**Kick-off memo: industrial servo motor**

Builders of packaging and indexing machines ask us for a medium-inertia AC servo motor, without brake, that couples straight to the driven axis. We plan 5,000 a year. Factory cost should stay under 320 euros, feedback unit included.

- **Rating:** 6.5 Nm continuous at stall, 19.8 Nm peak, 1.4 kW at 2,250 rpm, top speed 3,500 rpm.
- **Drive:** 460 V, up to 7 A continuous and 26 A peak (crest values). It reads an absolute sine/cosine signal, 1,024 cycles a turn over 4,096 turns, and trips on a contact that opens when the winding overheats.
- **Inertia:** loads reach 0.006 kg m2. The rotor needs at least an eighth of that, 0.00075 kg m2.
- **Smoothness:** cogging below 0.1 Nm, balance grade G2.5.
- **Shaft loads:** 700 N radial at the middle of the shaft end, with 275 N axial either way. Bearing life 10,000 h at 3,000 rpm under both.
- **Mounting:** IEC 60072 flange FF115 (four 10 mm holes on 115 mm, pilot 95 mm). Shaft end 19 x 40 mm, with a 6 x 6 x 25 key and an M6 centre thread.
- **Cables:** customers' sets end in M17 x 1 plugs, one for power and one for feedback. The fitter decides at the machine whether they leave toward the shaft, to a side or to the rear.
- **Room:** body within 110 mm square; 245 mm behind the mounting face, connectors included; 90 mm from the axis on the cable side. Mass under 7.5 kg.
- **Surroundings:** 40 °C air, bolted to a machine plate, IP50. The front must accept a standard lip seal as an option.
- **Service:** the feedback unit is changed without uncoupling the shaft.

We are a mid-sized motor maker with our own machining, press, winding, impregnation and assembly shops. Foundries, forges, moulders, extruders, sheet-metal firms, platers and the usual component trade supply the rest.

**Design reasoning**

### What the ratings ask of the iron and copper

The 115 mm bolt circle puts the mounting holes 40.7 mm from both centre lines. A 98.4 mm square body with recessed corners leaves room for the bolt heads and holds a stator of 88 mm. Twelve teeth and eight poles give short coil ends.

The stator bore is 52 mm and the banded rotor 50.5 mm, so the gap is 0.75 mm. With 64 turns a coil and four coils in series, a phase has 256 turns. At about 0.85 T in the gap, the flux linkage is 0.866 x 0.96 x 256 x 2 x 0.85 x 0.0257 x 0.0762 / 4 = 0.177 Vs. Torque at 6.21 A is then 1.5 x 4 x 0.177 x 6.21 = 6.6 Nm, within the drive's 7 A. At 3,500 rpm the same linkage makes about 320 V between leads, below the 460 V supply. Saturation bends the curve at peak: I estimate 19.9 Nm at 23 A, still to be tested.

### Finding the missing inertia

The active rotor, shaft and rings give only about 0.00037 kg m2. A longer stack could supply the rest, but needs some 100 mm more, and the body grows to about 280 mm. A wider rotor is limited by the mounting bolts, whose 13 mm heads reach in to 51 mm from the axis: with a 4.5 mm wall they allow a stator of 93 mm and a rotor of about 53 mm. Shortened to the same torque, it still gives only about 0.0004.

A plain steel ring does it: 76 mm outside, 27 mm bore, 20 mm long. It weighs 0.62 kg and adds 0.5 x 0.62 x (0.038² + 0.0135²) = 0.0005 kg m2. It sits ahead of the winding. As it is wider than the stator bore, the rotor must enter from the front; it does so together with its flange.

### Coils wound outside the core

A one-piece core needs a winding needle in every slot. The winding is only 2.9 to 5.5 mm deep, and a 3 mm lane for the needle, where 0.7 mm now parts the coils, would take 1.15 mm from each, over a quarter of the copper.

So the core is split. A star of twelve teeth takes ready-wound bobbins from outside, and a yoke is then shrunk over the tips. Twelve loose segments would also allow this, but their joints would decide the roundness of the bore. In the star, 0.6 mm bridges hold the shoes together and the bore is one punched circle.

Star, yoke and rotor sheets are stamped from 0.5 mm M400-50A with bonding varnish. A thinner grade would cut an iron loss of perhaps 30 W, against 200 W in the copper, at the price of more strokes. The cost aim decides for 0.5 mm.

Bobbins are moulded in PPS-GF40. PPSU separators, cut from an extruded profile, stand between coils and give over 3 mm of creepage to the iron.

### Three magnet rows against cogging

Twelve slots and eight poles cog 24 times a turn, every 15°. Three rows, each turned 5° from the last, cancel that first ripple. One lamination serves all rows: it has three key notches, at 0 and ±40°, against a pole pitch of 45°. The 24 magnets are bonded between nibs and held by a glass band.

### Holding a hot stator in aluminium

A cast-iron frame would grip the core at any temperature. But the aluminium body parts weigh about 1.5 kg; in iron they would weigh 4 kg, and the motor 8.9 kg. Aluminium it is.

The yoke is 0.1 mm larger than its 88 mm seat. Aluminium outgrows steel by about 0.001 mm per kelvin on this diameter, so the grip is gone near 120 °C. Epoxy potting at both ends then carries the torque: 19.8 Nm at 44 mm radius is 450 N, over about 4,900 mm2 of bonded bore, or 0.09 MPa. It also leads heat from the coil ends. Heat stress in the bond is still to be worked out, and cycled on test.

The housing is a sawn extrusion. A die-casting 155.5 mm long needs draft, and most of that would have to be bored away again. The section has grooves, and ribs that take eight M4 screws at each end.

### Shaft and bearings under 700 N

The front bearing's middle lies 38.5 mm behind the load, and the bearings are 140.5 mm apart. The front one carries 700 x 179 / 140.5 = 892 N, the rear one 192 N. With 275 N axial and 70 N of preload, the equivalent load is about 1.13 kN. A 6304 rated 15.9 kN lasts about 15,000 h at 3,000 rpm; a 6204 rated 12.8 kN, whose own factors make the load 1.09 kN, gives about 9,000 h and fails the target.

The 6304 locates the shaft. A steel plate clamps its outer ring, so it stays put when its warm aluminium seat loosens. The 6203 at the rear floats under a wave spring, and an O-ring in its seat resists creep.

The shaft is C45. In the 19 mm groove ahead of the front bearing, bending gives 32 MPa and peak torque 15 MPa in shear: 41 MPa combined, before the notch effect. Ring-groove factors of 5 in bending and 3 in torsion make it 180 MPa; turned C45 endures about 210 MPa, so it holds.

### Two end castings

Flange and rear housing are A380 die-castings. At 5,000 a year the dies replace much milling of ribs, notches, posts and windows. Spigots and bearing seats are turned. The flange's screw heads lie 2.2 mm under the mounting face. A 52 mm recess and a 20 mm shaft land take a 20 x 52 x 7 lip seal.

### An encoder that comes out from behind

Feedback is a bought 50 mm encoder. Its taper is drawn into the shaft's tail by one M5 screw. Bolting its case down rigidly would load its bearings with every runout; a flat spring tether holds it against turning only. Four screws open the pressed cover, and the shaft stays coupled.

### Cables round the corner

Two bought M17 elbows stand 26 mm apart on the flat side. Each swivels 180°, away from its neighbour. Their wires end in three plugs and an earth lug, which pass through the wall. One plug goes to the encoder and two meet sockets on the potted stator, so the rear housing comes off without cutting a lead. Three 170 °C switches in series, one on each phase, form the trip contact.

### Order of assembly

1. Wind the bobbins, push them onto the star, slide in the separators and shrink on the yoke.
2. Join the leads, add switches, lead guard and sockets, and test.
3. Lower the stator into the hot housing and pot it round a mandrel.
4. Fit the rear housing and the wired connectors.
5. Build, band and balance the rotor, then add bearings and flange.
6. Guide it in from the front, held by its flange and by a pin in its tail, against the magnets' pull.
7. Fit and zero the encoder, connect the earth, and close the cover.

### Check against the brief

- **Continuous torque and 1.4 kW in 40 °C air:** to be tested. I estimate the housing at 105 to 120 °C and the hottest turn 36 K above it.
- **Peak torque:** to be tested. The estimate has almost no margin at 23 A, though the drive has 3 A in hand.
- **Top speed, supply and current:** unloaded, met by calculation at about 320 V; voltage and current under load are to be tested.
- **Feedback signal and trip contact:** met: 1,024 cycles, 4,096 turns; opens at 170 °C.
- **Inertia:** met, 0.00088 kg m2 against 0.00075.
- **Cogging:** to be tested.
- **Balance G2.5:** to be tested; each rotor is measured and drilled.
- **Shaft loads and bearing life:** met by calculation for fatigue, about 15,000 h against 10,000; the grease's life in a housing at 105 to 120 °C is to be tested, once a high-temperature grease is specified.
- **Flange, shaft end, plugs and lip seal:** met: four 10 mm holes on 115 mm, pilot 95 mm; 19 x 40 mm, key 6 x 6 x 25, M6; M17 x 1; 20 x 52 x 7.
- **Cable exits:** met toward the shaft and the rear. Sideways, each connector turns only to its own side; whether both cables must leave by one is to be asked, and would move a connector.
- **Room:** met, within 110, 245 and 90 mm. The body is 98.4 mm square and 200.7 mm long; connectors turned rearward reach 219 mm with their caps, and 80.4 mm from the axis.
- **Mass:** met, 6.4 kg against 7.5.
- **IP50:** to be tested.
- **Encoder change:** access from behind is met. How the hub is freed from its taper, for which it still needs a jacking thread or puller, is to be tested, and zero must be set again.
- **Cost at 5,000 a year:** not costed; to be priced against 320 euros before release. The extrusion, the 0.5 mm sheet, one rotor lamination for all rows and the bought encoder serve it.

Weak spots: the encoder is rated 115 °C and may have no margin at full stall torque. This stays open until the motor has a unit rated above 120 °C, or a heat barrier. The nitrile cover gasket also works somewhat over its long-term limit there, and must change to FKM. A potted stator cannot be rewound.

design.py (build123d, millimetres) builds the pieces and their assembly, and ends with product, the parts list, where each made piece names the folder of its shop programs. Its other words: bodies: what moves as one, the first standing still; joins: how the copies of a body hold; joints: a tree, each at 0 in the pose drawn; holds_by: the pair that keeps a setting, or hand, or load; cables: drawn only; order: each copy with the way it comes from, and how far; show: about six seconds of the product at work; stands: false if it is held, hung or bolted down; mounted: what a wall, door or bench holds; in_place: wound, tied or threaded where it sits; yearly: how many are made in a year; spec: the ratings, loads, sizes and flows of such a product; drives: what moves each axis; tools: tool points with their payload. Part 1 of 2:

FILE: design.py
"""Medium-inertia AC servo motor: 115 mm bolt circle, three magnet stacks, multi-turn encoder, no brake."""
from math import cos, dist, pi, radians, sin, sqrt, tan

from build123d import *


# Interface: IEC 60072 flange FF115 and shaft end 19 x 40
SQUARE, BODY_L = 98.4, 200.7
END_D, END_L = 19, 40
FLANGE_T, EAR_R = 10.16, 7.2
BOLT_CIRCLE, BOLT_HOLE = 115, 10
PILOT_D, PILOT_H = 95, 2.8
KEY_W, KEY_L, KEYWAY_DEPTH, KEY_GRIP = 6, 25, 3.5, 0.03  # DIN 6885 key in a P9 keyway, flush with the tip
KEY_ANGLE = 120  # from the connector side
END_TAP, END_TAP_L = 6, 16  # DIN 332 centre thread
THREAD_PITCH = {2.5: 0.45, 3: 0.5, 4: 0.7, 5: 0.8, 6: 1}

# Housing
HOUSING_L = 155.5
BAND, RIB_IN, RIB_OUT = 12, 24.5, 32.7  # edges of the side band and of the ribs, from the middle
GROOVE_AT, GROOVE_DEPTH, GROOVE_R = 20, 7, 3
CHANNEL_R, RIB_R = 5.5, 1.2
RAW_BORE, REGISTER_D, REGISTER_L = 86, 88.4, 7
TIE_X, TIE_Y = 28.5, 43.5  # screws in the ribs
TIE_D, TIE_L, TIE_TAP_L, TIE_HOLE = 4, 16, 14, 4.5
DOWEL_D, DOWEL_L, DOWEL_IN, DOWEL_X, DOWEL_Y = 3, 6, 3.5, 45, 19.5
LEAD_IN = 0.5

# Both end castings
SPIGOT_PLAY, SPIGOT_BORE, SPIGOT_L = 0.04, 80.6, 6
SEAL_CORD, SEAL_ROOT, SEAL_W, SEAL_AT = 1.5, 86, 2, 2  # O-ring groove, 20% squeeze
STOCK, OUTER_DRAFT, CORE_DRAFT, CAST_R, CAST_RIB_T = 0.5, 1.5, 2.5, 1.5, 3

# Front flange
NOTCH_IN, NOTCH_OUT, NOTCH_DEPTH = 18, 35, 6.2
NOTCH_BACK = [(21.5, 43.7), (33, 36.1), (33, 43.5)]  # its wall, which clears the pilot and the ear's hole
WEB_Z, WEB_T, PILOT_BORE, FRONT_RIBS, RIB_SUNK = 6.5, 3.5, 89, 8, 1.5
HUB_D, HUB_LIP_D = 60.5, 45
SHAFT_SEAL_D, SHAFT_SEAL_AT = 52, 8  # seat for the optional DIN 3760 lip seal 20 x 52 x 7
FRONT_BEARING, FRONT_BEARING_AT, FIXED_GRIP = (20, 52, 15), 11, 0.02  # 6304 in an N7 seat
# The bearing stands proud of its hub, so that a plate keeps it clamped when the hot seat has let go
CLAMP_D, CLAMP_T, CLAMP_NIP, CLAMP_SCREW_R, CLAMP_SCREW_L, CLAMP_TAP_L = 76, 2.5, 0.2, 32, 10, 8.5
CLAMP_BOSS_D, BOSS_CORE_D, BOSS_CORE_L = 8, 3.6, 6

# Rear housing
REAR_H, LIP_T, REAR_DRAFT = 30.5, 4.5, 3
CORNER_FLAT, PILLAR_R, RIM_R, LIP_R = 46.6, 4, 0.8, 0.6  # axis to a cut-off corner; edges of the sides, the rim and the lip
FLUTE_AT, FLUTE_R, FLUTE_DEPTH = 17, 3, 1.1
PAD_W, PAD_TOP = 48, 25
RIM_INSET, ROOM_INSET, ROOM_DRAFT, PAD_WALL = 2.9, 5, 1.5, 7.5  # cover recess and encoder room, inside the outline at the joint
REAR_BEARING, REAR_BEARING_AT, FLOAT_PLAY = (17, 40, 12), 153, 0.02  # 6203
CREEP_RING = (39.5, 1.5)  # O-ring in the seat, which keeps the floating ring from creeping: bore, cord
BOSS_D, BOSS_L, FLOOR_HOLE, REAR_RIBS = 47, 13, 30, 3
LOBE_CORE_D, LOBE_CORE_L, LOBE_CORE_AT = 4.8, 19, 36.4
WAVE_H, WAVE_FREE, WAVE_PRESS, WAVE_T, WAVE_D, WAVE_BORE, WAVES = 2, 5, 0.2, 0.4, 39.5, 33, 3  # fitted and free height
POST_H, EARTH_POST_H, POST_D = 2.5, 4, 9  # posts for the tether and the earth lug
EARTH_AT, EARTH_TURN, LUG_T, LUG_L, LOCK_WASHER = (13, -30.5), 52, 0.8, 12, (4.3, 8, 0.5)
WINDOW_PLAY = 1  # round the stator's sockets
PRY_W, PRY_SIDES = 8, (90, 180)  # notches in the rim, for a blade under the cover

# Cover
COVER_T, COVER_GAP, DISH_D, DISH_SLOPE, DISH_R = 2, 0.3, 53, 55, 3
GASKET_T, GASKET_FITTED, GASKET_W, GASKET_HOLE, STOP_D = 1.5, 1.2, 3.2, 5.6, 5.2  # the screws draw the cover onto four stops
COVER_SCREW_R, COVER_BOSS_R, COVER_HOLE, COVER_TAP_L = 37.5, 4.5, 3.4, 7

PLUG_Y, PLUG_X, PLUG_AT, SWIVEL = 13, 70.5, 14.7, 180  # off centre; axis to barrel; above the rear seam; travel
BASE_W, BASE_T, BASE_R, BASE_PITCH, BASE_SCREW, BASE_SCREW_L, BASE_TAP_L = 20, 2.2, 2, 15.4, 2.5, 6, 4.6
NECK_D, COLLAR_L, HEAD_D, BARREL_D, BARREL_L, BACK_R = 13.6, 6, 15.6, 17, 35.5, 2
WIRE_WAY, INSERT_D, INSERT_L, INSERT_AT, PIN_L = 9.5, 13, 10, 16, 7
PAD_WAY, BASE_PILOT_L, BASE_PILOT_PLAY = 12, 1.5, 0.1  # the base centres in the pad's hole
BUSH_BORE, BUSH_L, BUSH_GRIP = 10.8, 7, 0.4  # lines that hole, and passes each plug of the harness
BASE_SEAL, MOUTH_SEAL, MOUTH_SEAL_AT = (13, 1.2), (14.5, 1.5), 11  # O-rings: bore, cord
DUST_CAP_L, DUST_CAP_WALL, DUST_CAP_R, DUST_CAP_ROOM, DUST_CAP_GRIP = 20.5, 1.6, 4.5, 1.6, 0.4

# Labels
LABEL_W, LABEL_L, LABEL_R, LABEL_T, LABEL_X, LABEL_GAP = 14, 25, 2.5, 0.2, -2, 1.5
NAMEPLATE_W, NAMEPLATE_L = 21, 70  # on the far band

# The core is split: bobbins, wound in layers on a spindle, go onto a star of teeth from outside, and the yoke is shrunk over them.
TURNS, WIRE_D = 64, 0.69  # 0.76 over the enamel; a bobbin has room for 69
CORE_STEEL = "electrical steel M400-50A"  # coated with an insulating bonding varnish
SHEET_T, STACKS, STACK_SHEETS, CORE_AT = 0.5, 3, 52, 63
STATOR_D, STATOR_BORE, SHRINK = 88, 52, 0.1
TEETH, FIRST_TOOTH, TOOTH_W, SHOE_X, SHOE_W, BRIDGE, PUNCH_R = 12, 7.5, 6.6, 27.3, 8.8, 0.6, 0.25
YOKE_X, TIP_D, TIP_GRIP, TIP_PLAY = 38.9, 79.6, 0.02, 0.06  # each tooth's tip is keyed in a notch of the yoke
BOBBIN_WALL, BOBBIN_END, BOBBIN_R, BOBBIN_DRAFT, BOBBIN_PLAY, STACK_PLAY = 0.8, 1.6, 1.6, 0.5, 0.1, 0.3
INNER_FLANGE_H, OUTER_FLANGE_H = 5.5, 8  # beyond the core's ends
SEPARATOR_T, SEPARATOR_OUT, SEPARATOR_PLAY, FOOT_R, INNER_FOOT, OUTER_FOOT = 0.5, 5, 0.05, 5, 4.9, 7.5  # its feet end so far from a tooth's middle
TERMINAL_T, TERMINAL_W, TERMINAL_H, POCKET_DEPTH, POCKET_Y, POCKET_WALL, BARB = 1, 3.6, 9, 3, 2.8, 0.9, 0.2
SWITCH, SWITCH_R, SWITCH_X, SWITCH_TEETH = (3.5, 8, 2.5), 0.8, 33.5, (2, 6, 10)  # one on each phase
SLEEVE_T, SLEEVE_L = 0.5, 14
GUARD_T, GUARD_AT, GUARD_RIM_AT, GUARD_PLAY, GUARD_DRAFT, LEG_T, LEG_TEETH = 1.2, 15.2, 9, 0.2, 0.6, 1.5, (3, 7, 11)  # floor and rims, behind the core
RESIN_COVER = 0.8  # over the bobbins' front ends
# The stator's two sockets stand in towers on its guard, and reach through the rear housing's floor
POWER_PLUG, SENSOR_PLUG, PLUG_L, PLUG_DEPTH, PLUG_R, PLUG_KEY, POLE_PITCH = (4.2, 9.6), (4.2, 6.6), 11, 7, 0.8, (0.6, 1.4), 3
TOWER_R, TOWER_ANGLE, TOWER_H, SOCKET_SEAT, SOCKET_L, SOCKET_WALL = 33, 22.5, 23, 19.3, 11, 0.9

# Rotor: 8 poles, north and south in turn, in three rows, each turned from the last against cogging
POLES, SKEW, CORE_D, SEAT_D, PRESS = 8, 5, 42, 25, 0.04
ROTOR_KEY_L, NOTCH_PLAY = 70, 0.1
NIB_W, NIB_H, ROTOR_HOLE, ROTOR_HOLE_R = 1.2, 0.8, 3.5, 17
MAGNET_T, MAGNET_EDGE, MAGNET_ARC, MAGNET_L, BAND_T = 4, 1.6, 41, 25.4, 0.25
BALANCE_D, BALANCE_T, BALANCE_BORE = 49, 4, 24.97  # brass loses 0.02 of its grip when hot
INERTIA_D, INERTIA_L, INERTIA_SEAT, INERTIA_AT = 76, 20, 27, 32.5  # ahead of the stator, so that the rotor goes in with its flange
COLLAR_D, REAR_SHOULDER_D, TAIL_L, BEARING_FIT = 31, 22, 3.5, 0.01  # bearing seats k5
FRONT_CLIP, REAR_CLIP = (19, 1.2, 1.3), (16.2, 1, 1.1)  # DIN 471: groove, ring thickness, groove width

# Encoder, on a taper 9.25 1:10 with a central M5 screw
ENCODER_D, ENCODER_H, ENCODER_FOOT, ENCODER_HUB = 50, 23.5, 1, 12
TAPER_D, TAPER_L, TAPER, CENTRE_SCREW_L, CENTRE_TAP_L = 9.25, 10, 0.1, 40, 22
SOCKET_ANGLE, SOCKET_AT, SOCKET_W, SOCKET_H, SOCKET_DEPTH, PLUG_OUT = 25, 9, 9, 4, 4, 2.5
TETHER_T, TETHER_BORE, TETHER_EAR, TETHER_FOOT, TETHER_EAR_W, TETHER_FOOT_W = 0.3, 16, 31, 19, 9, 7
ARM_AT, ARM_W, ARM_END, ARM_ROOT, ARM_NECK, TETHER_HUB = 24, 0.8, 14.5, 2, 3, (12.5, 8.5)

# Worked out; heights are above the shaft tip
HALF = SQUARE / 2
FACE_Z = END_L
HOUSING_Z = FACE_Z + FLANGE_T
REAR_Z = HOUSING_Z + HOUSING_L
TOP_Z = FACE_Z + BODY_L
SHEETS = STACKS * STACK_SHEETS
STACK_L = STACK_SHEETS * SHEET_T
CORE_L = SHEETS * SHEET_T
CORE_Z = FACE_Z + CORE_AT
CORE_MID = CORE_Z + CORE_L / 2
CORE_TOP = CORE_Z + CORE_L
FRONT_BEARING_Z = FACE_Z + FRONT_BEARING_AT
REAR_BEARING_Z = FACE_Z + REAR_BEARING_AT
WAVE_Z = REAR_BEARING_Z + REAR_BEARING[2]
INERTIA_Z = FACE_Z + INERTIA_AT
SHAFT_L = WAVE_Z + TAIL_L
FLOOR_Z = REAR_Z + LIP_T
TETHER_Z = FLOOR_Z + POST_H
ENCODER_Z = TETHER_Z + TETHER_T + ENCODER_FOOT
CENTRE_SCREW_Z = SHAFT_L - CENTRE_TAP_L + 2 + CENTRE_SCREW_L
LEDGE = REAR_H - COVER_T - GASKET_FITTED
COVER_Z = REAR_Z + REAR_H - COVER_T
DISH_H = TOP_Z - COVER_Z - COVER_T
PLUG_Z = REAR_Z + PLUG_AT
REACH = PLUG_X - HALF
CLAMP_AT = FRONT_BEARING_AT + FRONT_BEARING[2]
HUB_TOP = CLAMP_AT - CLAMP_NIP
SPRING_SEAT = WAVE_Z + WAVE_H - REAR_Z
SPIGOT_D = REGISTER_D - SPIGOT_PLAY
PITCH = 360 / TEETH
SLOT_SLOPE = tan(radians(PITCH / 2))
BOBBIN_BACK = YOKE_X - BOBBIN_PLAY
SPOOL_W = TOOTH_W + 2 * (2 * BOBBIN_PLAY + BOBBIN_WALL)
SPOOL_L = CORE_L + 2 * BOBBIN_END
COIL_X = (SHOE_X + BOBBIN_WALL + BOBBIN_PLAY, BOBBIN_BACK - BOBBIN_WALL - BOBBIN_PLAY)
POCKET_X = BOBBIN_BACK + TERMINAL_T / 2
POCKET_BOSS = POCKET_Y + TERMINAL_W / 2 + POCKET_WALL
TERMINAL_Z = CORE_TOP + OUTER_FLANGE_H - POCKET_DEPTH
GUARD_R = REGISTER_D / 2 - GUARD_PLAY
SOCKET_Z = CORE_TOP + SOCKET_SEAT
FRONT_SEAT_D = FRONT_BEARING[1] - FIXED_GRIP
CREEP_ROOT = CREEP_RING[0] + 2 * CREEP_RING[1]
CREEP_AT = REAR_BEARING_Z + REAR_BEARING[2] / 2 - REAR_Z

ON_BASE = (Align.CENTER, Align.CENTER, Align.MIN)
HANGING = (Align.CENTER, Align.CENTER, Align.MAX)


def polar(r, angle):
    return r * cos(radians(angle)), r * sin(radians(angle))


def turned(corner, angle):
    """A corner (x, y, ...) turned about the axis."""
    (x, y, *rest), (c, s) = corner, polar(1, angle)
    return (x * c - y * s, x * s + y * c, *rest)


def mirrored(corners):
    """The same run of corners on the other side of the x axis, backward."""
    return [(x, -y, *rest) for x, y, *rest in corners[::-1]]


def lean(height, angle=CORE_DRAFT):
    return height * tan(radians(angle))


QUARTERS = (0, 90, 180, 270)
DIAGONALS = (45, 135, 225, 315)
GROOVED = (90, 180, 270)  # the connector side is flat
TIES = [turned((TIE_Y, side * TIE_X), a) for a in QUARTERS for side in (-1, 1)]
FRONT_DOWEL, REAR_DOWEL = (DOWEL_X, -DOWEL_Y), (DOWEL_X, DOWEL_Y)  # both ends are drilled alike
BOLTS = [polar(BOLT_CIRCLE / 2, a) for a in DIAGONALS]
CLAMP_SCREWS = [polar(CLAMP_SCREW_R, a + 180 / FRONT_RIBS) for a in QUARTERS]
COVER_SCREWS = [polar(COVER_SCREW_R, a) for a in DIAGONALS]
TETHER_EARS = [(0, TETHER_EAR), (0, -TETHER_EAR)]
TETHER_FEET = [(TETHER_FOOT, 0), (-TETHER_FOOT, 0)]
PLUG_YS = (-PLUG_Y, PLUG_Y)  # power, feedback
TOWERS = [(POWER_PLUG, -TOWER_ANGLE), (SENSOR_PLUG, TOWER_ANGLE)]
BASE_HOLES = [(u * BASE_PITCH / 2, v * BASE_PITCH / 2) for u in (-1, 1) for v in (-1, 1)]
TOOTH_ANGLES = [FIRST_TOOTH - k * PITCH for k in range(TEETH)]  # U, W and V in turn
TERMINALS = [*[(a, POCKET_Y) for a in TOOTH_ANGLES], (TOOTH_ANGLES[-1], -POCKET_Y)]  # one for each coil, and the star point
ROW_NOTCHES = (SKEW - 360 / POLES, 0, 360 / POLES - SKEW)  # each row sits on the key by another notch, which skews it
ROTOR_HOLES = [polar(ROTOR_HOLE_R, 180 + k * 360 / POLES) for k in (-1, 0, 1)]  # with the empty notches they balance the key


def outline(corners):
    """A face through corners (x, y), rounded where a third number gives a radius."""
    area = sum(a[0] * b[1] - a[1] * b[0] for a, b in zip(corners, [*corners[1:], corners[0]]))
    face = Face(Wire.make_polygon([c[:2] for c in (corners if area > 0 else corners[::-1])]))
    for r in sorted({c[2] for c in corners if len(c) > 2}):
        face = face.fillet_2d(r, [v for v in face.vertices() if any(c[2:] == (r,) and dist(c[:2], (v.X, v.Y)) < 1e-6 for c in corners)])
    return face


def section(corners):
    """A half section (radius, z), to be revolved about z."""
    return Plane.XZ * outline(corners)


def level(z, corners):
    return Pos(0, 0, z) * outline(corners)


def drilled(d, depth):
    """A blind hole that ends in the drill's point; it hangs from z = 0."""
    with BuildPart(mode=Mode.PRIVATE) as hole:
        revolve(section([(0, 0), (d / 2, 0), (d / 2, -depth), (0, -depth - lean(d / 2, 20))]), Axis.Z)
    return hole.part


def core_depth(d, depth):
    return depth + 3 * THREAD_PITCH[d]


def tapped(d, depth):
    """A blind thread and the core hole under it; it hangs from z = 0."""
    core, floor = (d - THREAD_PITCH[d]) / 2, core_depth(d, depth)
    with BuildPart(mode=Mode.PRIVATE) as hole:
        revolve(section([(0, 0), (d / 2, 0), (d / 2, -depth), (core, -depth), (core, -floor), (0, -floor - lean(core, 20))]), Axis.Z)
    return hole.part


def body_corners(grooved):
    """The square body with its corner channels, and two grooves in each of the sides named."""
    groove = [(HALF, BAND, RIB_R), (HALF - GROOVE_DEPTH, GROOVE_AT, GROOVE_R), (HALF, RIB_IN, RIB_R)]
    corners = []
    for a in QUARTERS:
        half = [*(groove if a in grooved else []), (HALF, RIB_OUT, RIB_R)]
        corners += [turned(c, a) for c in [*mirrored(half), *half, (RIB_OUT, RIB_OUT, CHANNEL_R)]]
    return corners


def rear_corners(inset, r, boss=0, pad_wall=None):
    """The rear housing's outline, drawn in by inset: four sides between cut-off corners. boss: radius of the lobes round the cover's screws."""
    side, flat, arm, corners = HALF - inset, CORNER_FLAT - inset, RIB_IN - inset, []
    tip = COVER_SCREW_R - boss
    lobe = [turned(c, 45) for c in [(flat, -boss, 1), (tip, -boss, boss - 0.1), (tip, boss, boss - 0.1), (flat, boss, 1)]] if boss else []
    for a in QUARTERS:
        half = [(side, arm, r), (flat * sqrt(2) - arm, arm, CAST_R)]
        if pad_wall and a == 0:  # thick enough for the connectors' screws to stay blind
            half = [(HALF - pad_wall, flat * sqrt(2) - HALF + pad_wall, r)]
        corners += [turned(c, a) for c in [*mirrored(half), *half, *lobe]]
    return corners


def pocket(face, depth, draft=CORE_DRAFT, r=1):
    """What a core leaves free: it narrows from its mouth, the face, to a rounded floor; depth is along z."""
    with BuildPart(mode=Mode.PRIVATE) as core:
        extrude(face if depth > 0 else -face, abs(depth), taper=draft)
        fillet(core.edges().group_by(Axis.Z)[-1 if depth > 0 else 0], r)
    return core.part


def between_ribs(inner, outer, ribs):
    """The faces between two radii and their ribs, of which the first lies along +x."""
    with BuildSketch(mode=Mode.PRIVATE) as sectors:
        Circle(outer)
        Circle(inner, mode=Mode.SUBTRACT)
        with PolarLocations(outer / 2, ribs):
            Rectangle(1.2 * outer, CAST_RIB_T, mode=Mode.SUBTRACT)
        fillet(sectors.vertices(), 2)
    return sectors.faces()


def socket_prism(plug, grow, height, angle=0):
    """The outline of a stator socket, grown all round; it stands on z = 0."""
    wall = SOCKET_WALL + grow
    with BuildPart(mode=Mode.PRIVATE) as prism:
        with BuildSketch():
            RectangleRounded(plug[0] + 2 * wall, plug[1] + 2 * wall, PLUG_R + wall)
        extrude(amount=height)
        if angle:
            draft(prism.faces().filter_by(Plane.XY, reverse=True), Plane.XY, angle)
    return prism.part


def towers(grow, start, end, taper=0):
    """That prism for both sockets, each where it stands."""
    return [Rot(0, 0, angle) * Pos(TOWER_R, 0, start) * socket_prism(plug, grow, end - start, taper) for plug, angle in TOWERS]


def spigot_profile(face, way):
    """From the joint face along a spigot to its end: the O-ring's groove and a lead-in."""
    r, root = SPIGOT_D / 2, SEAL_ROOT / 2
    steps = [(r, 0), (r, SEAL_AT), (root, SEAL_AT), (root, SEAL_AT + SEAL_W), (r, SEAL_AT + SEAL_W), (r, SPIGOT_L - LEAD_IN), (r - LEAD_IN, SPIGOT_L)]
    return [(radius, face + way * along) for radius, along in steps]


# Housing bore (radius, z): front register, stator shoulder, stator seat, relieved rear bore
SHOULDER = CORE_Z - HOUSING_Z
FRONT_BORE = [(REGISTER_D / 2 + LEAD_IN, 0), (REGISTER_D / 2, 2 * LEAD_IN), (REGISTER_D / 2, REGISTER_L), (RAW_BORE / 2, REGISTER_L + 1)]
REAR_BORE = [(RAW_BORE / 2, SHOULDER), (STATOR_D / 2, SHOULDER), (STATOR_D / 2, SHOULDER + CORE_L + 1), (REGISTER_D / 2, SHOULDER + CORE_L + 2),
             (REGISTER_D / 2, HOUSING_L - 2 * LEAD_IN), (REGISTER_D / 2 + LEAD_IN, HOUSING_L)]


def make_housing():
    """Extruded; its ribs take the screws of both end castings. Origin: the front end."""
    with BuildPart() as housing:
        extrude(outline(body_corners(GROOVED)), HOUSING_L)
        revolve(section([(0, 0), *FRONT_BORE, *REAR_BORE, (0, HOUSING_L)]), Axis.Z, mode=Mode.SUBTRACT)
        tie, dowel = tapped(TIE_D, TIE_TAP_L), drilled(DOWEL_D, DOWEL_IN + 1)
        for z, flip, pin in ((0, 180, FRONT_DOWEL), (HOUSING_L, 0, REAR_DOWEL)):
            with Locations(*[Location((x, y, z), (flip, 0, 0)) for x, y in TIES]):
                add(tie, mode=Mode.SUBTRACT)
            with Locations(Location((*pin, z), (flip, 0, 0))):
                add(dowel, mode=Mode.SUBTRACT)
    return housing.part


def front_casting():
    """The front flange as it leaves the die, which parts at its back face. Origin: the mounting face."""
    back, nose, top, web_top = FLANGE_T + STOCK, -PILOT_H - STOCK, HUB_TOP + STOCK, WEB_Z + WEB_T
    bore, hub, pilot, spigot = FRONT_BEARING[1] / 2 - STOCK, HUB_D / 2, PILOT_D / 2 + STOCK / 2, SPIGOT_D / 2 + STOCK
    inside, end, rim, seal_stop, bearing_stop = SPIGOT_BORE / 2, back + SPIGOT_L, PILOT_BORE / 2, SHAFT_SEAL_AT - STOCK, FRONT_BEARING_AT + STOCK
    notch = [(HALF + 2, NOTCH_IN - 1), *[(y, x, 2) for x, y in NOTCH_BACK], (HALF + 2, NOTCH_OUT + 1)]
    notches = [level(NOTCH_DEPTH, [turned(c, a) for c in side]) for a in QUARTERS for side in (notch, mirrored(notch))]
    cores = [pocket(Pos(0, 0, nose) * face, WEB_Z - nose) for face in between_ribs(hub - 0.5, rim, FRONT_RIBS)]
    with BuildPart() as casting:
        with BuildSketch(Plane.XY.offset(back)):
            RectangleRounded(SQUARE, SQUARE, EAR_R)
        extrude(amount=-(back + STOCK), taper=OUTER_DRAFT)
        Cylinder(rim, 3 * back, mode=Mode.SUBTRACT)
        # Bearing hub, pilot and spigot, cored out between ribs
        revolve(section([(bore, nose), (hub - 0.2, nose), (hub + 0.6, nose + RIB_SUNK), (rim - 1.1, nose + RIB_SUNK), (rim - 0.3, nose), (pilot, nose), (pilot + 0.15, -STOCK),
                         (pilot, back), (spigot + lean(SPIGOT_L), back, 1), (spigot, end), (inside, end), (inside - lean(end - web_top, 4), web_top, CAST_R),
                         (hub + lean(top - web_top), web_top, CAST_R), (hub, top), (bore, top), (bore - lean(top - bearing_stop, 2), bearing_stop, 0.8),
                         (HUB_LIP_D / 2 + lean(bearing_stop - seal_stop, 5), bearing_stop), (HUB_LIP_D / 2, seal_stop), (bore - lean(seal_stop - nose, 2), seal_stop, 0.8)]), Axis.Z)
        with Locations(*[(x, y, WEB_Z + 1) for x, y in CLAMP_SCREWS]):  # bosses for the clamp plate, cored from the front
            Cone(CLAMP_BOSS_D / 2 + lean(top - WEB_Z - 1), CLAMP_BOSS_D / 2, top - WEB_Z - 1, align=ON_BASE)
        with Locations(*[(x, y, WEB_Z - 1) for x, y in CLAMP_SCREWS]):
            Cone(BOSS_CORE_D / 2, BOSS_CORE_D / 2 - lean(BOSS_CORE_L + 1, 4), BOSS_CORE_L + 1, align=ON_BASE, mode=Mode.SUBTRACT)
        add(cores, mode=Mode.SUBTRACT)
        for face in notches:
            extrude(face, NOTCH_DEPTH + 2 * STOCK, dir=(0, 0, -1), taper=-CORE_DRAFT, mode=Mode.SUBTRACT)
        with Locations(*[(x, y, -STOCK) for x, y in BOLTS]):
            Cone(BOLT_HOLE / 2 - 0.3, BOLT_HOLE / 2 - 0.3 - lean(back + STOCK), back + STOCK, align=ON_BASE, mode=Mode.SUBTRACT)
    return casting.part


def make_front_flange():
    seat, seal, pilot, far = FRONT_SEAT_D / 2, SHAFT_SEAL_D / 2, PILOT_D / 2, SQUARE
    with BuildPart() as flange:
        add(front_casting())
        # Mounting face, pilot and seal seat
        revolve(section([(0, -far), (far, -far), (far, 0), (pilot, 0), (pilot, LEAD_IN - PILOT_H), (pilot - LEAD_IN, -PILOT_H), (seal + LEAD_IN, -PILOT_H),
                         (seal, 2 * LEAD_IN - PILOT_H), (seal, SHAFT_SEAL_AT), (0, SHAFT_SEAL_AT)]), Axis.Z, mode=Mode.SUBTRACT)
        # Joint face, spigot, the hub's end and the bearing seat
        clear = SPIGOT_BORE / 2 - 1
        revolve(section([(far, FLANGE_T), *spigot_profile(FLANGE_T, 1), (clear, FLANGE_T + SPIGOT_L), (clear, HUB_TOP), (seat + LEAD_IN, HUB_TOP), (seat, HUB_TOP - 2 * LEAD_IN),
                         (seat, FRONT_BEARING_AT), (0, FRONT_BEARING_AT), (0, far), (far, far)]), Axis.Z, mode=Mode.SUBTRACT)
        clamp_thread = tapped(TIE_D, CLAMP_TAP_L)
        with Locations(*[(x, y, HUB_TOP) for x, y in CLAMP_SCREWS]):
            add(clamp_thread, mode=Mode.SUBTRACT)
        with Locations(*BOLTS):
            Hole(BOLT_HOLE / 2)
        with Locations(*TIES):
            Hole(TIE_HOLE / 2)
        with Locations((*FRONT_DOWEL, FLANGE_T)):
            add(drilled(DOWEL_D + 0.1, DOWEL_L - DOWEL_IN), mode=Mode.SUBTRACT)
    return flange.part


def make_clamp_plate():
    """Bears on the front bearing's outer ring only."""
    with BuildPart() as plate:
        with BuildSketch():
            Circle(CLAMP_D / 2)
            Circle(HUB_LIP_D / 2, mode=Mode.SUBTRACT)
            with Locations(*CLAMP_SCREWS):
                Circle(TIE_HOLE / 2, mode=Mode.SUBTRACT)
        extrude(amount=CLAMP_T)
    return plate.part


def blended(corners, height, r):
    """A drafted block on the rear housing's joint face, with its top edge rounded."""
    with BuildPart(mode=Mode.PRIVATE) as block:
        extrude(level(-STOCK, corners), height + STOCK, taper=REAR_DRAFT)
        fillet(block.edges().group_by(Axis.Z)[-1], r)
    return block.part


def post(height):
    foot = POST_D / 2 + lean(height, 10)
    with BuildPart(mode=Mode.PRIVATE) as stud:
        revolve(section([(0, -1), (foot + 1, -1), (foot + 1, 0), (foot, 0, 0.8), (POST_D / 2, height), (0, height)]), Axis.Z)
    return stud.part


def floor_windows():
    """For the stator's sockets; their draft leads the sockets in from below."""
    return towers(WINDOW_PLAY, -STOCK, LIP_T, 5)


def rear_casting():
    """The rear housing as it leaves the die, which parts at its joint face. Origin: the joint face."""
    pad = [(HALF - 3, PAD_W / 2), (HALF + 2 * STOCK, PAD_W / 2, CAST_R)]
    seat, boss, spigot, inside = REAR_BEARING[1] / 2 - STOCK, BOSS_D / 2, SPIGOT_D / 2 + STOCK, SPIGOT_BORE / 2
    end, nose, stop = -SPIGOT_L - STOCK, -BOSS_L - STOCK, SPRING_SEAT - STOCK
    room = pocket(level(LEDGE, rear_corners(ROOM_INSET, 2, COVER_BOSS_R, PAD_WALL)), LIP_T - LEDGE, ROOM_DRAFT)
    recess = pocket(level(REAR_H, rear_corners(RIM_INSET, 2)), LEDGE - REAR_H, 3, 0.3)
    blocks = [blended(body_corners(()), LIP_T, LIP_R), blended(rear_corners(0, PILLAR_R), REAR_H, RIM_R)]
    posts, windows = [*[Pos(x, y, LIP_T) * post(POST_H) for x, y in TETHER_EARS], Pos(*EARTH_AT, LIP_T) * post(EARTH_POST_H)], floor_windows()
    cores = [pocket(Pos(0, 0, end) * face, SPIGOT_L, 4) for face in between_ribs(boss + 1.5, inside, REAR_RIBS)]
    with BuildPart() as casting:
        add(blocks)
        extrude(level(-STOCK, [*mirrored(pad), *pad]), PAD_TOP + STOCK, taper=OUTER_DRAFT)
        with Locations(*[turned((HALF + FLUTE_R - FLUTE_DEPTH, side * FLUTE_AT, -STOCK), a) for a in GROOVED for side in (-1, 1)]):
            Cone(FLUTE_R, FLUTE_R + lean(REAR_H, 0.75), REAR_H, align=ON_BASE, mode=Mode.SUBTRACT)
        # Cover recess with its notches, encoder room and posts
        add([recess, room], mode=Mode.SUBTRACT)
        with BuildSketch(Plane.XY.offset(REAR_H)):
            with Locations(*[Rot(0, 0, a) * Pos(HALF - RIM_INSET, 0) for a in PRY_SIDES]):
                Rectangle(2 * RIM_INSET, PRY_W)
        extrude(amount=LEDGE - REAR_H, taper=10, mode=Mode.SUBTRACT)
        add(posts)
        with Locations(*[(x, y, LEDGE) for x, y in COVER_SCREWS]):
            Cone(STOP_D / 2 + lean(GASKET_FITTED, 5), STOP_D / 2, GASKET_FITTED, align=ON_BASE)
        # Spigot and bearing boss, cored out between ribs
        revolve(section([(0, 0), (0, nose), (boss, nose), (boss + lean(BOSS_L), end + RIB_SUNK, 0.8), (inside - 1.1, end + RIB_SUNK), (inside - 0.3, end), (spigot, end),
                         (spigot + lean(SPIGOT_L), -STOCK, 1), (spigot + 2, -STOCK), (spigot + 2, 0)]), Axis.Z)
        add([*cores, *windows], mode=Mode.SUBTRACT)
        with Locations(*[(*polar(LOBE_CORE_AT, a), -2 * STOCK) for a in DIAGONALS]):  # the lobes are cored from below, short of their threads
            Cone(LOBE_CORE_D / 2, LOBE_CORE_D / 2 - lean(LOBE_CORE_L, 1.5), LOBE_CORE_L, align=ON_BASE, mode=Mode.SUBTRACT)
        revolve(section([(0, nose), (seat, nose), (seat - lean(stop - nose), stop, 0.8), (FLOOR_HOLE / 2, stop), (FLOOR_HOLE / 2 + lean(LIP_T - stop, 5), LIP_T), (0, LIP_T)]),
                Axis.Z, mode=Mode.SUBTRACT)
    return casting.part


def make_rear_housing():
    seat, far, clear = (REAR_BEARING[1] + FLOAT_PLAY) / 2, SQUARE, SPIGOT_BORE / 2 - 1
    with BuildPart() as rear:
        add(rear_casting())
        # Joint face, spigot and the floating bearing's seat
        revolve(section([(far, 0), *spigot_profile(0, -1), (clear, -SPIGOT_L), (clear, -BOSS_L), (seat + LEAD_IN, -BOSS_L), (seat, 2 * LEAD_IN - BOSS_L),
                         (seat, SPRING_SEAT), (0, SPRING_SEAT), (0, -far), (far, -far)]), Axis.Z, mode=Mode.SUBTRACT)
        with Locations((0, 0, CREEP_AT)):
            Cylinder(CREEP_ROOT / 2, SEAL_W, mode=Mode.SUBTRACT)
        with Locations((HALF, 0, 0)):
            Box(far, far, far, align=(Align.MIN, Align.CENTER, Align.CENTER), mode=Mode.SUBTRACT)
        for places, d in ((TIES, TIE_HOLE), (TETHER_EARS, 3), ([EARTH_AT], 4)):
            with Locations(*places):
                Cylinder(d / 2, 2 * (LIP_T + EARTH_POST_H), mode=Mode.SUBTRACT)
        dowel, cover_thread, base_thread = drilled(DOWEL_D + 0.1, DOWEL_L - DOWEL_IN), tapped(3, COVER_TAP_L), tapped(BASE_SCREW, BASE_TAP_L)
        with Locations(Location((*REAR_DOWEL, 0), (180, 0, 0))):
            add(dowel, mode=Mode.SUBTRACT)
        with Locations(*[(x, y, LEDGE + GASKET_FITTED) for x, y in COVER_SCREWS]):
            add(cover_thread, mode=Mode.SUBTRACT)
        with Locations(*[Plane.YZ.offset(HALF).location * Pos(y, PLUG_AT) for y in PLUG_YS]):
            Hole(PAD_WAY / 2, PAD_WALL + 3)
            with Locations(*BASE_HOLES):
                add(base_thread, mode=Mode.SUBTRACT)
    return rear.part


COVER_CORNERS = rear_corners(RIM_INSET + COVER_GAP, 2)
GASKET_WINDOW = rear_corners(RIM_INSET + COVER_GAP + GASKET_W, 1.5, GASKET_HOLE / 2 + GASKET_W)


def dish_face(up, rim):
    """The cover's underside (up = 0) or its top (up = its thickness), from the axis out to the rim."""
    shift, run = lean(up, DISH_SLOPE / 2), DISH_H / tan(radians(DISH_SLOPE))
    return [(0, DISH_H + up), (DISH_D / 2 + shift, DISH_H + up, DISH_R + up), (DISH_D / 2 + run + shift, up, DISH_R + COVER_T - up), (rim, up)]


def make_encoder_cover():
    """Pressed sheet, dished over the encoder"""
    with BuildPart() as cover:
        revolve(section([*dish_face(0, SQUARE), *dish_face(COVER_T, SQUARE)[::-1]]), Axis.Z)
        extrude(outline(COVER_CORNERS), 2 * (DISH_H + COVER_T), mode=Mode.INTERSECT)
        with Locations(*COVER_SCREWS):
            Hole(COVER_HOLE / 2)
    return cover.part


def make_cover_gasket():
    with BuildPart() as gasket:
        extrude(outline(COVER_CORNERS), GASKET_T)
        extrude(outline(GASKET_WINDOW), GASKET_T, mode=Mode.SUBTRACT)
        with Locations(*COVER_SCREWS):
            Hole(GASKET_HOLE / 2)
    return gasket.part


TOOTH_FLANK = [(STATOR_BORE / 2 - 1, SHOE_W / 2 + 1), (SHOE_X, SHOE_W / 2, PUNCH_R), (SHOE_X, TOOTH_W / 2, PUNCH_R), (STATOR_D / 2, TOOTH_W / 2)]


def make_stator_lamination():
    """The star: twelve teeth, whose shoes hang together by bridges that saturate."""
    teeth = [outline([turned(c, k * PITCH) for c in [*TOOTH_FLANK, *mirrored(TOOTH_FLANK)]]) for k in range(TEETH)]
    with BuildPart() as lamination:
        with BuildSketch():
            Circle(STATOR_BORE / 2 + BRIDGE)
            add(teeth)
            Circle((TIP_D + TIP_GRIP) / 2, mode=Mode.INTERSECT)
            Circle(STATOR_BORE / 2, mode=Mode.SUBTRACT)
        extrude(amount=SHEET_T)
    return lamination.part


def make_yoke_lamination():
    """A flat behind each bobbin, a notch for each tooth, and room for each separator's foot."""
    relief = BOBBIN_BACK + SEPARATOR_PLAY + SEPARATOR_T + BOBBIN_PLAY
    step = [(YOKE_X, OUTER_FOOT - 0.5, PUNCH_R), (relief, OUTER_FOOT - 0.2, PUNCH_R)]
    bore = outline([turned(c, k * PITCH) for k in range(TEETH) for c in [*mirrored(step), *step, (relief, relief * SLOT_SLOPE, FOOT_R)]])
    with BuildSketch() as opening:
        with PolarLocations(YOKE_X, TEETH):
            Rectangle(TOOTH_W, TOOTH_W + TIP_PLAY)
        Circle(TIP_D / 2, mode=Mode.INTERSECT)
        add(bore)
    with BuildPart() as lamination:
        Cylinder((STATOR_D + SHRINK) / 2, SHEET_T, align=ON_BASE)
        extrude(opening.face(), SHEET_T, mode=Mode.SUBTRACT)
    return lamination.part


def slot_side(x, aside):
    """How far from a tooth's middle, at x, lies a line that runs aside from the middle of the slot."""
    return x * SLOT_SLOPE - aside / cos(radians(PITCH / 2))


def bobbin_edge(x):
    return slot_side(x, SEPARATOR_T / 2 + BOBBIN_PLAY)


def coil_build(x):
    """Thickness of the winding on a bobbin at x."""
    return bobbin_edge(x) - SPOOL_W / 2


def bobbin_window():
    """For the tooth; it widens toward the yoke, for draft."""
    with BuildPart(mode=Mode.PRIVATE) as window:
        with BuildSketch(Plane.YZ.offset(SHOE_X)):
            RectangleRounded(TOOTH_W + 2 * BOBBIN_PLAY, CORE_L + 2 * STACK_PLAY, PUNCH_R)
        extrude(amount=BOBBIN_BACK - SHOE_X, taper=-BOBBIN_DRAFT)
    return window.part


def make_bobbin():
    """Insulates a coil in one piece, with two pockets for terminals. On a tooth that lies along +x; origin: the axis, at the core's middle."""
    window, top = bobbin_window(), CORE_L / 2 + OUTER_FLANGE_H
    with BuildPart() as bobbin:
        with BuildSketch(Plane.YZ.offset(SHOE_X)):
            RectangleRounded(SPOOL_W, SPOOL_L, BOBBIN_R)
        extrude(amount=BOBBIN_BACK - SHOE_X)
        for back, way, height in ((SHOE_X, 1, INNER_FLANGE_H), (BOBBIN_BACK, -1, OUTER_FLANGE_H)):
            face = back + way * BOBBIN_WALL
            tip = [(back, bobbin_edge(back)), (face, bobbin_edge(face))]
            extrude(outline([*tip, (face + way * lean(bobbin_edge(face), BOBBIN_DRAFT), 0), *mirrored(tip)]), CORE_L / 2 + height, both=True)
        with Locations((BOBBIN_BACK, 0, top)):
            Box(TERMINAL_T + POCKET_WALL, 2 * POCKET_BOSS, POCKET_DEPTH + POCKET_WALL, align=(Align.MIN, Align.CENTER, Align.MAX))
        with Locations((POCKET_X, POCKET_Y, top), (POCKET_X, -POCKET_Y, top)):
            Box(TERMINAL_T, TERMINAL_W, POCKET_DEPTH, align=HANGING, mode=Mode.SUBTRACT)
        add(window, mode=Mode.SUBTRACT)
    return bobbin.part


def winding(ends):
    """The winding's outside, between two places along its tooth."""
    with BuildPart(mode=Mode.PRIVATE) as body:
        for x in ends:
            with BuildSketch(Plane.YZ.offset(x)):
                RectangleRounded(SPOOL_W + 2 * coil_build(x), SPOOL_L + 2 * coil_build(x), BOBBIN_R + coil_build(x))
        loft(ruled=True)
    return body.part


def make_coil():
    """Origin: as its bobbin's. Its turns are drawn as one body"""
    body = winding(COIL_X)
    with BuildPart() as coil:
        add(body)
        with BuildSketch(Plane.YZ):
            RectangleRounded(SPOOL_W, SPOOL_L, BOBBIN_R)
        extrude(amount=STATOR_D, mode=Mode.SUBTRACT)
    return coil.part


def make_phase_separator():
    """In a slot that lies along +x: a web between two coils, and feet that lap both bobbins' flanges by 3 mm of creepage. Origin: the axis, at the core's middle."""
    inner, outer = SHOE_X - SEPARATOR_PLAY, BOBBIN_BACK + SEPARATOR_PLAY
    front, back, web = inner - SEPARATOR_T, outer + SEPARATOR_T, SEPARATOR_T / 2
    side = [turned(c, -PITCH / 2) for c in [(front, INNER_FOOT), (inner, INNER_FOOT), (inner, slot_side(inner, web)), (outer, slot_side(outer, web)), (outer, OUTER_FOOT), (back, OUTER_FOOT)]]
    apex = [turned((x, slot_side(x, 0), FOOT_R), -PITCH / 2) for x in (front, back)]
    with BuildPart() as separator:
        extrude(outline([apex[0], *side, apex[1], *mirrored(side)]), CORE_L / 2 + SEPARATOR_OUT, both=True)
    return separator.part


TERMINAL_SIDE = [(0, TERMINAL_W / 2 - 0.3), (1.2, TERMINAL_W / 2 + BARB), (1.2, TERMINAL_W / 2 - 0.2), (2.4, TERMINAL_W / 2 + BARB), (2.4, TERMINAL_W / 2),
                 (TERMINAL_H, TERMINAL_W / 2, 0.5), (TERMINAL_H, 0.5), (TERMINAL_H - 1.5, 0.5, 0.4)]
TERMINAL_CORNERS = [*TERMINAL_SIDE, *mirrored(TERMINAL_SIDE)]


def make_terminal():
    """Barbed into its pocket; the winding's ends are welded to its face, and a lead in its fork. It stands along +x."""
    with BuildPart() as terminal:
        extrude(outline(TERMINAL_CORNERS), TERMINAL_T)
    return terminal.part


def tower_cores():
    """The hollows under the sockets' seats, in which the leads turn upward."""
    return towers(BOBBIN_PLAY, GUARD_AT, SOCKET_SEAT - GUARD_T, 1)


def make_lead_guard():
    """A lid over the winding's connections, with a tower for each socket; its legs straddle three bobbins' pockets. Origin: the core's rear face."""
    bore, top, slant = STATOR_BORE / 2, GUARD_AT + GUARD_T, lean(GUARD_AT + GUARD_T - GUARD_RIM_AT, GUARD_DRAFT)
    walls, hollows = towers(GUARD_T, top, TOWER_H, 1), [*towers(BOBBIN_PLAY / 2, SOCKET_SEAT, TOWER_H, -1), *towers(-SOCKET_WALL, top, SOCKET_SEAT), *tower_cores()]
    leg = [(x, POCKET_BOSS + BOBBIN_PLAY + y) for x, y in ((POCKET_X, 0), (POCKET_X, LEG_T), (GUARD_R - GUARD_T, LEG_T), (GUARD_R - GUARD_T, 0))]
    with BuildPart() as guard:
        revolve(section([(bore, top), (bore + slant, GUARD_RIM_AT), (bore + GUARD_T, GUARD_RIM_AT), (bore + GUARD_T + slant, GUARD_AT, CAST_R / 3),
                         (GUARD_R - GUARD_T - slant, GUARD_AT, CAST_R / 3), (GUARD_R - GUARD_T, GUARD_RIM_AT), (GUARD_R - slant, GUARD_RIM_AT), (GUARD_R, top)]), Axis.Z)
        for k in LEG_TEETH:
            for side in (leg, mirrored(leg)):
                extrude(-level(GUARD_AT, [turned(c, TOOTH_ANGLES[k]) for c in side]), GUARD_AT, taper=GUARD_DRAFT)
        add(walls)
        for hollow in hollows:
            add(hollow, mode=Mode.SUBTRACT)
    return guard.part


def switch_body(grow, length):
    with BuildPart(mode=Mode.PRIVATE) as body:
        with BuildSketch(Plane.XZ):
            RectangleRounded(SWITCH[0] + 2 * grow, SWITCH[2] + 2 * grow, SWITCH_R + grow)
        extrude(amount=length / 2, both=True)
    return body.part


def make_thermal_switch():
    """It lies along y; its leads are not drawn"""
    return switch_body(0, SWITCH[1])


def make_switch_sleeve():
    outside, inside = switch_body(SLEEVE_T, SLEEVE_L), switch_body(0, SLEEVE_L)
    with BuildPart() as sleeve:
        add(outside)
        add(inside, mode=Mode.SUBTRACT)
    return sleeve.part


def potting(corners, embedded):
    """A ring of resin round the coil ends. The resin in the slots and the joints of the core is not drawn"""
    between_flanges = winding((SHOE_X + BOBBIN_WALL / 2, BOBBIN_BACK - BOBBIN_WALL / 2))
    bobbin, separator = make_bobbin(), make_phase_separator()
    with BuildPart() as resin:
        revolve(section(corners), Axis.Z)
        for shape, places in ((between_flanges, BOBBIN_PLACES), (bobbin, BOBBIN_PLACES), (separator, SEPARATOR_PLACES)):
            add([place * shape for place in places], mode=Mode.SUBTRACT)
        for shape in embedded:
            add(shape, mode=Mode.SUBTRACT)
    return resin.part


def make_front_potting():
    """Origin: the shaft's tip."""
    z = CORE_Z - OUTER_FLANGE_H - RESIN_COVER
    return potting([(STATOR_BORE / 2, z), (RAW_BORE / 2, z), (RAW_BORE / 2, CORE_Z), (STATOR_BORE / 2, CORE_Z)], [])


def make_rear_potting():
    """Origin: the shaft's tip."""
    bore, rims, lid = STATOR_BORE / 2, CORE_TOP + GUARD_RIM_AT, CORE_TOP + GUARD_AT
    seat = [(r, HOUSING_Z + z) for r, z in REAR_BORE[2:4]]
    corners = [(bore, CORE_TOP), (STATOR_D / 2, CORE_TOP), *seat, (REGISTER_D / 2, rims), (GUARD_R - GUARD_T / 2, rims), (GUARD_R - GUARD_T / 2, lid),
               (bore + GUARD_T / 2, lid), (bore + GUARD_T / 2, rims), (bore, rims)]
    sleeve, terminal = switch_body(SLEEVE_T, SLEEVE_L), Box(TERMINAL_H, TERMINAL_W, TERMINAL_T, align=(Align.MIN, Align.CENTER, Align.MIN))
    return potting(corners, [Pos(0, 0, CORE_TOP) * make_lead_guard(), [place * terminal for place in TERMINAL_PLACES], [place * sleeve for place in SWITCH_PLACES]])


def plug_section(plug, grow=0):
    """A keyed plug's outline."""
    with BuildSketch(mode=Mode.PRIVATE) as keyed:
        RectangleRounded(plug[0] + grow, plug[1] + grow, PLUG_R)
        with Locations((plug[0] / 2, 0)):
            Rectangle(2 * PLUG_KEY[0], PLUG_KEY[1])
    return keyed.face()


def make_socket(plug):
    """Origin: its back."""
    body, mouth = socket_prism(plug, 0, SOCKET_L), Pos(0, 0, SOCKET_L - PLUG_DEPTH) * plug_section(plug)
    with BuildPart() as socket:
        add(body)
        chamfer(socket.edges().group_by(Axis.Z)[-1], BOBBIN_PLAY * 2)
        extrude(mouth, PLUG_DEPTH, mode=Mode.SUBTRACT)
    return socket.part


def make_plug(plug):
    """Origin: its nose."""
    face = plug_section(plug, PRESS)
    with BuildPart() as body:
        extrude(face, PLUG_L)
    return body.part


# The shaft's steps: diameter, and the height at which each ends
SHAFT_STEPS = [(END_D, END_L), (FRONT_BEARING[0] + BEARING_FIT, FACE_Z + CLAMP_AT), (INERTIA_SEAT + PRESS, INERTIA_Z + INERTIA_L), (COLLAR_D, CORE_Z - BALANCE_T),
               (SEAT_D + PRESS, CORE_TOP + BALANCE_T + 1), (REAR_SHOULDER_D, REAR_BEARING_Z), (REAR_BEARING[0] + BEARING_FIT, SHAFT_L)]
SHAFT_GROOVES = [(FRONT_CLIP[0], FRONT_BEARING_Z - FRONT_CLIP[2], FRONT_BEARING_Z), (REAR_CLIP[0], WAVE_Z, WAVE_Z + REAR_CLIP[2])]  # diameter, from, to
EDGE = 0.3


def shaft_profile():
    """(radius, z) from the tip to the tail, with each outer edge broken."""
    points = [(END_D / 2 - 2 * LEAD_IN, 0), (END_D / 2, 2 * LEAD_IN)]
    for (d, z), (following, _) in zip(SHAFT_STEPS, SHAFT_STEPS[1:]):
        r, then = d / 2, following / 2
        if then < r:
            points += [(r, z - EDGE), (r - EDGE, z), (then, z)]
        elif then - r > 1:
            points += [(r, z), (then - EDGE, z), (then, z + EDGE)]
        else:
            points += [(r, z), (then, z + 2 * LEAD_IN)]
    return [*points, (then, SHAFT_L - LEAD_IN), (then - LEAD_IN, SHAFT_L)]


def make_shaft():
    """Both keyways face +x. Origin: the tip."""
    with BuildPart() as shaft:
        revolve(section([(0, 0), *shaft_profile(), (0, SHAFT_L)]), Axis.Z)
        for d, start, end in SHAFT_GROOVES:
            revolve(section([(d / 2, start), (COLLAR_D, start), (COLLAR_D, end), (d / 2, end)]), Axis.Z, mode=Mode.SUBTRACT)
        with BuildSketch(Plane.YZ.offset(END_D / 2 - KEYWAY_DEPTH)):
            SlotOverall(2 * KEY_L, KEY_W - KEY_GRIP, rotation=90)
        extrude(amount=KEY_W, mode=Mode.SUBTRACT)
        with BuildSketch(Plane.YZ.offset(SEAT_D / 2 - KEYWAY_DEPTH)):
            with Locations((0, CORE_MID)):
                SlotOverall(ROTOR_KEY_L, KEY_W - KEY_GRIP, rotation=90)
        extrude(amount=KEY_W, mode=Mode.SUBTRACT)
        add(tapped(END_TAP, END_TAP_L), rotation=(180, 0, 0), mode=Mode.SUBTRACT)
        centre_thread = tapped(5, CENTRE_TAP_L)
        with Locations((0, 0, SHAFT_L)):  # the encoder's taper and thread
            add(centre_thread, mode=Mode.SUBTRACT)
            Cone((TAPER_D - TAPER * TAPER_L) / 2, TAPER_D / 2, TAPER_L, align=HANGING, mode=Mode.SUBTRACT)
    return shaft.part

KEY_FLANK = [(SEAT_D / 2 - 2, (KEY_W + NOTCH_PLAY) / 2), (SEAT_D / 2 - KEYWAY_DEPTH + KEY_W + 0.3, (KEY_W + NOTCH_PLAY) / 2, 0.3)]
KEY_NOTCHES = [[turned(c, a) for c in [*KEY_FLANK, *mirrored(KEY_FLANK)]] for a in ROW_NOTCHES]


def make_rotor_lamination():
    """Nibs place the magnets; a pole lies along +x."""
    with BuildPart() as lamination:
        with BuildSketch():
            Circle(CORE_D / 2)
            with PolarLocations(CORE_D / 2, POLES, 180 / POLES):
                RectangleRounded(2 * NIB_H, NIB_W, 0.3)
            Circle(SEAT_D / 2, mode=Mode.SUBTRACT)
            add([outline(notch) for notch in KEY_NOTCHES], mode=Mode.SUBTRACT)
            with Locations(*ROTOR_HOLES):
                Circle(ROTOR_HOLE / 2, mode=Mode.SUBTRACT)
        extrude(amount=SHEET_T)
    return lamination.part


def make_magnet():
    """Crowned, for a sine-shaped field. Origin: the motor's axis."""
    r, a = CORE_D / 2, MAGNET_ARC / 2
    with BuildPart() as magnet:
        with BuildSketch():
            with BuildLine():
                ThreePointArc(polar(r, -a), (r, 0), polar(r, a))
                Line(polar(r, a), polar(r + MAGNET_EDGE, a))
                ThreePointArc(polar(r + MAGNET_EDGE, a), (r + MAGNET_T, 0), polar(r + MAGNET_EDGE, -a))
                Line(polar(r + MAGNET_EDGE, -a), polar(r, -a))
            make_face()
        extrude(amount=MAGNET_L)
    return magnet.part


def make_magnet_band():
    r = CORE_D / 2 + MAGNET_T
    with BuildPart() as band:
        revolve(section([(r, 0), (r + BAND_T, 0), (r + BAND_T, CORE_L), (r, CORE_L)]), Axis.Z)
    return band.part


def ring(bore, d, length):
    with BuildPart() as turned_ring:
        Cylinder(d / 2, length, align=ON_BASE)
        Hole(bore / 2)
        chamfer(turned_ring.edges().filter_by(GeomType.CIRCLE), LEAD_IN)
    return turned_ring.part


def make_balance_ring():
    """Closes the magnet rows, and is drilled as each rotor needs it"""
    return ring(BALANCE_BORE, BALANCE_D, BALANCE_T)


def make_inertia_ring():
    """Brings the rotor to 0.00088 kg m2"""
    return ring(INERTIA_SEAT, INERTIA_D, INERTIA_L)


def make_key():
    """Origin: the shaft's tip."""
    with BuildPart() as key:
        with BuildSketch(Plane.YZ.offset(END_D / 2 - KEYWAY_DEPTH)):
            SlotOverall(2 * KEY_L, KEY_W, rotation=90)
        extrude(amount=KEY_W)
        split(bisect_by=Plane.XY)
        chamfer(key.edges().group_by(Axis.Z)[0], 2 * LEAD_IN)  # leads a hub on, as the shaft's own chamfer does
    return key.part


def make_rotor_key():
    """Origin: the axis, at the key's middle."""
    with BuildPart() as key:
        with BuildSketch(Plane.YZ.offset(SEAT_D / 2 - KEYWAY_DEPTH)):
            SlotOverall(ROTOR_KEY_L, KEY_W, rotation=90)
        extrude(amount=KEY_W)
    return key.part


def race_radii(bore, d):
    """Pitch radius, ball radius, and the radii of the inner and the outer ring's lands."""
    pitch, ball = (bore + d) / 4, (d - bore) * 0.15
    return pitch, ball, pitch - 0.65 * ball, pitch + 0.65 * ball


def make_inner_ring(bore, d, width):
    pitch, ball, land, _ = race_radii(bore, d)
    with BuildPart() as race:
        add(ring(bore, 2 * land, width))
        with Locations((0, 0, width / 2)):
            Torus(pitch, ball + 0.01, mode=Mode.SUBTRACT)
    return race.part


def make_outer_ring(bore, d, width):
    """With both shields; the row of balls is drawn as a ring"""
    pitch, ball, inner_land, land = race_radii(bore, d)
    with BuildPart() as race:
        add(ring(2 * land, d, width))
        for z in (0.6, width - 1):
            revolve(section([(inner_land + 0.15, z), (land + 0.5, z), (land + 0.5, z + 0.4), (inner_land + 0.15, z + 0.4)]), Axis.Z)
        with Locations((0, 0, width / 2)):
            Torus(pitch, ball)
    return race.part


def make_retaining_ring(groove, thickness, width):
    """DIN 471, with its two lugs."""
    r, lug = groove / 2, 0.75 * width
    lugs = [(sqrt((r + 1.1 * width) ** 2 - (lug + 1) ** 2), side * (lug + 1)) for side in (-1, 1)]
    with BuildPart() as clip:
        with BuildSketch():
            Circle(r + width)
            Circle(r, mode=Mode.SUBTRACT)
            with Locations(*lugs):
                Circle(lug)
                Circle(0.4 * lug, mode=Mode.SUBTRACT)
            Rectangle(groove, 1.6, align=(Align.MIN, Align.CENTER), mode=Mode.SUBTRACT)
        extrude(amount=thickness)
    return clip.part


def make_wave_spring():
    """Drawn as fitted, and a little into both its seats."""
    rise, count = WAVE_H + WAVE_PRESS - WAVE_T, 8 * WAVES
    edges = [Edge.make_spline([Vector(*polar(d / 2, 360 * k / count), rise / 2 * (1 - cos(2 * pi * WAVES * k / count))) for k in range(count)], periodic=True)
             for d in (WAVE_BORE, WAVE_D)]
    with BuildPart() as spring:
        extrude(Face.make_surface_from_curves(*edges), WAVE_T, dir=(0, 0, 1))
    return spring.part


def make_o_ring(bore, cord):
    with BuildPart() as seal:
        Torus((bore + cord) / 2, cord / 2)
    return seal.part


def make_wire_bush():
    bore, r = BUSH_BORE / 2, (PAD_WAY + BUSH_GRIP) / 2
    with BuildPart() as bush:
        revolve(section([(bore, 0, EDGE), (r, 0), (r, -BUSH_L, EDGE), (bore, -BUSH_L, EDGE)]), Axis.Z)
    return bush.part


def make_encoder_case():
    """Origin: the middle of its underside."""
    r, hub = ENCODER_D / 2, ENCODER_HUB / 2 + 0.03
    with BuildPart() as case:
        revolve(section([(hub, 0), (r, 0), (r, 4), (r - 0.5, 4), (r - 0.5, 5), (r, 5), (r, ENCODER_H, 1.5), (hub + 4, ENCODER_H), (hub, ENCODER_H - 2),
                         (hub, 8.03), (hub + 3, 8.03), (hub + 3, 1.97), (hub, 1.97)]), Axis.Z)
        with Locations(*TETHER_FEET):
            Cylinder(TETHER_FOOT_W / 2, ENCODER_FOOT, align=HANGING)
            Cylinder(1.5, 12, mode=Mode.SUBTRACT)
        with Locations(Rot(0, 0, SOCKET_ANGLE) * Pos(r - SOCKET_DEPTH, 0, SOCKET_AT)):
            Box(2 * SOCKET_DEPTH, SOCKET_W, SOCKET_H, align=(Align.MIN, Align.CENTER, Align.CENTER), mode=Mode.SUBTRACT)
            with Locations((0, 0, SOCKET_H / 2)):
                Box(2 * SOCKET_DEPTH, 2, 2, align=(Align.MIN, Align.CENTER, Align.CENTER), mode=Mode.SUBTRACT)
    return case.part


def make_encoder_hub():
    """Origin: the shaft's tail."""
    r, base, seat, grip = ENCODER_HUB / 2, ENCODER_Z - SHAFT_L, CENTRE_SCREW_Z - SHAFT_L, TAPER_L - 1
    with BuildPart() as hub:  # the central screw draws it into the shaft's taper
        revolve(section([(2.7, -grip), ((TAPER_D - TAPER * grip) / 2, -grip), ((TAPER_D + TAPER) / 2, 1), (r, 1), (r, base + 2), (r + 3, base + 2), (r + 3, base + 8),
                         (r, base + 8), (r, base + ENCODER_H - 2), (4.6, base + ENCODER_H - 2), (4.6, seat), (2.7, seat)]), Axis.Z)
    return hub.part


def make_encoder_plug():
    with BuildPart() as plug:  # keyed by a rib
        Box(SOCKET_DEPTH + PLUG_OUT, SOCKET_W + PRESS, SOCKET_H + PRESS, align=(Align.MIN, Align.CENTER, Align.CENTER))
        with Locations((0, 0, SOCKET_H / 2)):
            Box(SOCKET_DEPTH + PLUG_OUT, 1.8, 1.8, align=(Align.MIN, Align.CENTER, Align.CENTER))
    return plug.part


def tether_corners():
    """The blank, and a window inside each of its four arms."""
    inner, outer, neck, ear, foot = ARM_AT - ARM_W / 2, ARM_AT + ARM_W / 2, ARM_NECK / 2, TETHER_EAR_W / 2, TETHER_FOOT_W / 2
    side, window = [(outer, ARM_END + ARM_ROOT, 2)], [(*TETHER_HUB, 1.5), (inner, ARM_END, 0.8)]
    with_ear = [(TETHER_EAR + ear, ear, ear - 0.1), (TETHER_EAR - ear, ear, 2), (TETHER_EAR - ear, neck, 0.8), (outer, neck, 0.8), *side]
    with_foot = [*window, (inner, neck, 0.5), (TETHER_FOOT + foot, neck, 0.5), (TETHER_FOOT + foot, foot, 1.2), (TETHER_FOOT - foot, foot, foot - 0.1)]
    blank = [turned(c, a) for a, half in zip(QUARTERS, 2 * [side, with_ear]) for c in [*mirrored(half), *half]]
    return blank, [[turned(c, a) for c in [*half, *mirrored(half)]] for a, half in zip(QUARTERS, 2 * [with_foot, window])]


def make_tether():
    """A cross flexure, stiff only against turning: the arms that carry the encoder's feet give along x, those at the ears along y (60 N/mm), and all along the axis."""
    blank, windows = tether_corners()
    with BuildPart() as tether:
        with BuildSketch():
            add(outline(blank))
            add([outline(window) for window in windows], mode=Mode.SUBTRACT)
            Circle(TETHER_BORE / 2, mode=Mode.SUBTRACT)
            with Locations(*TETHER_EARS, *TETHER_FEET):
                Circle(COVER_HOLE / 2, mode=Mode.SUBTRACT)
        extrude(amount=TETHER_T)
    return tether.part
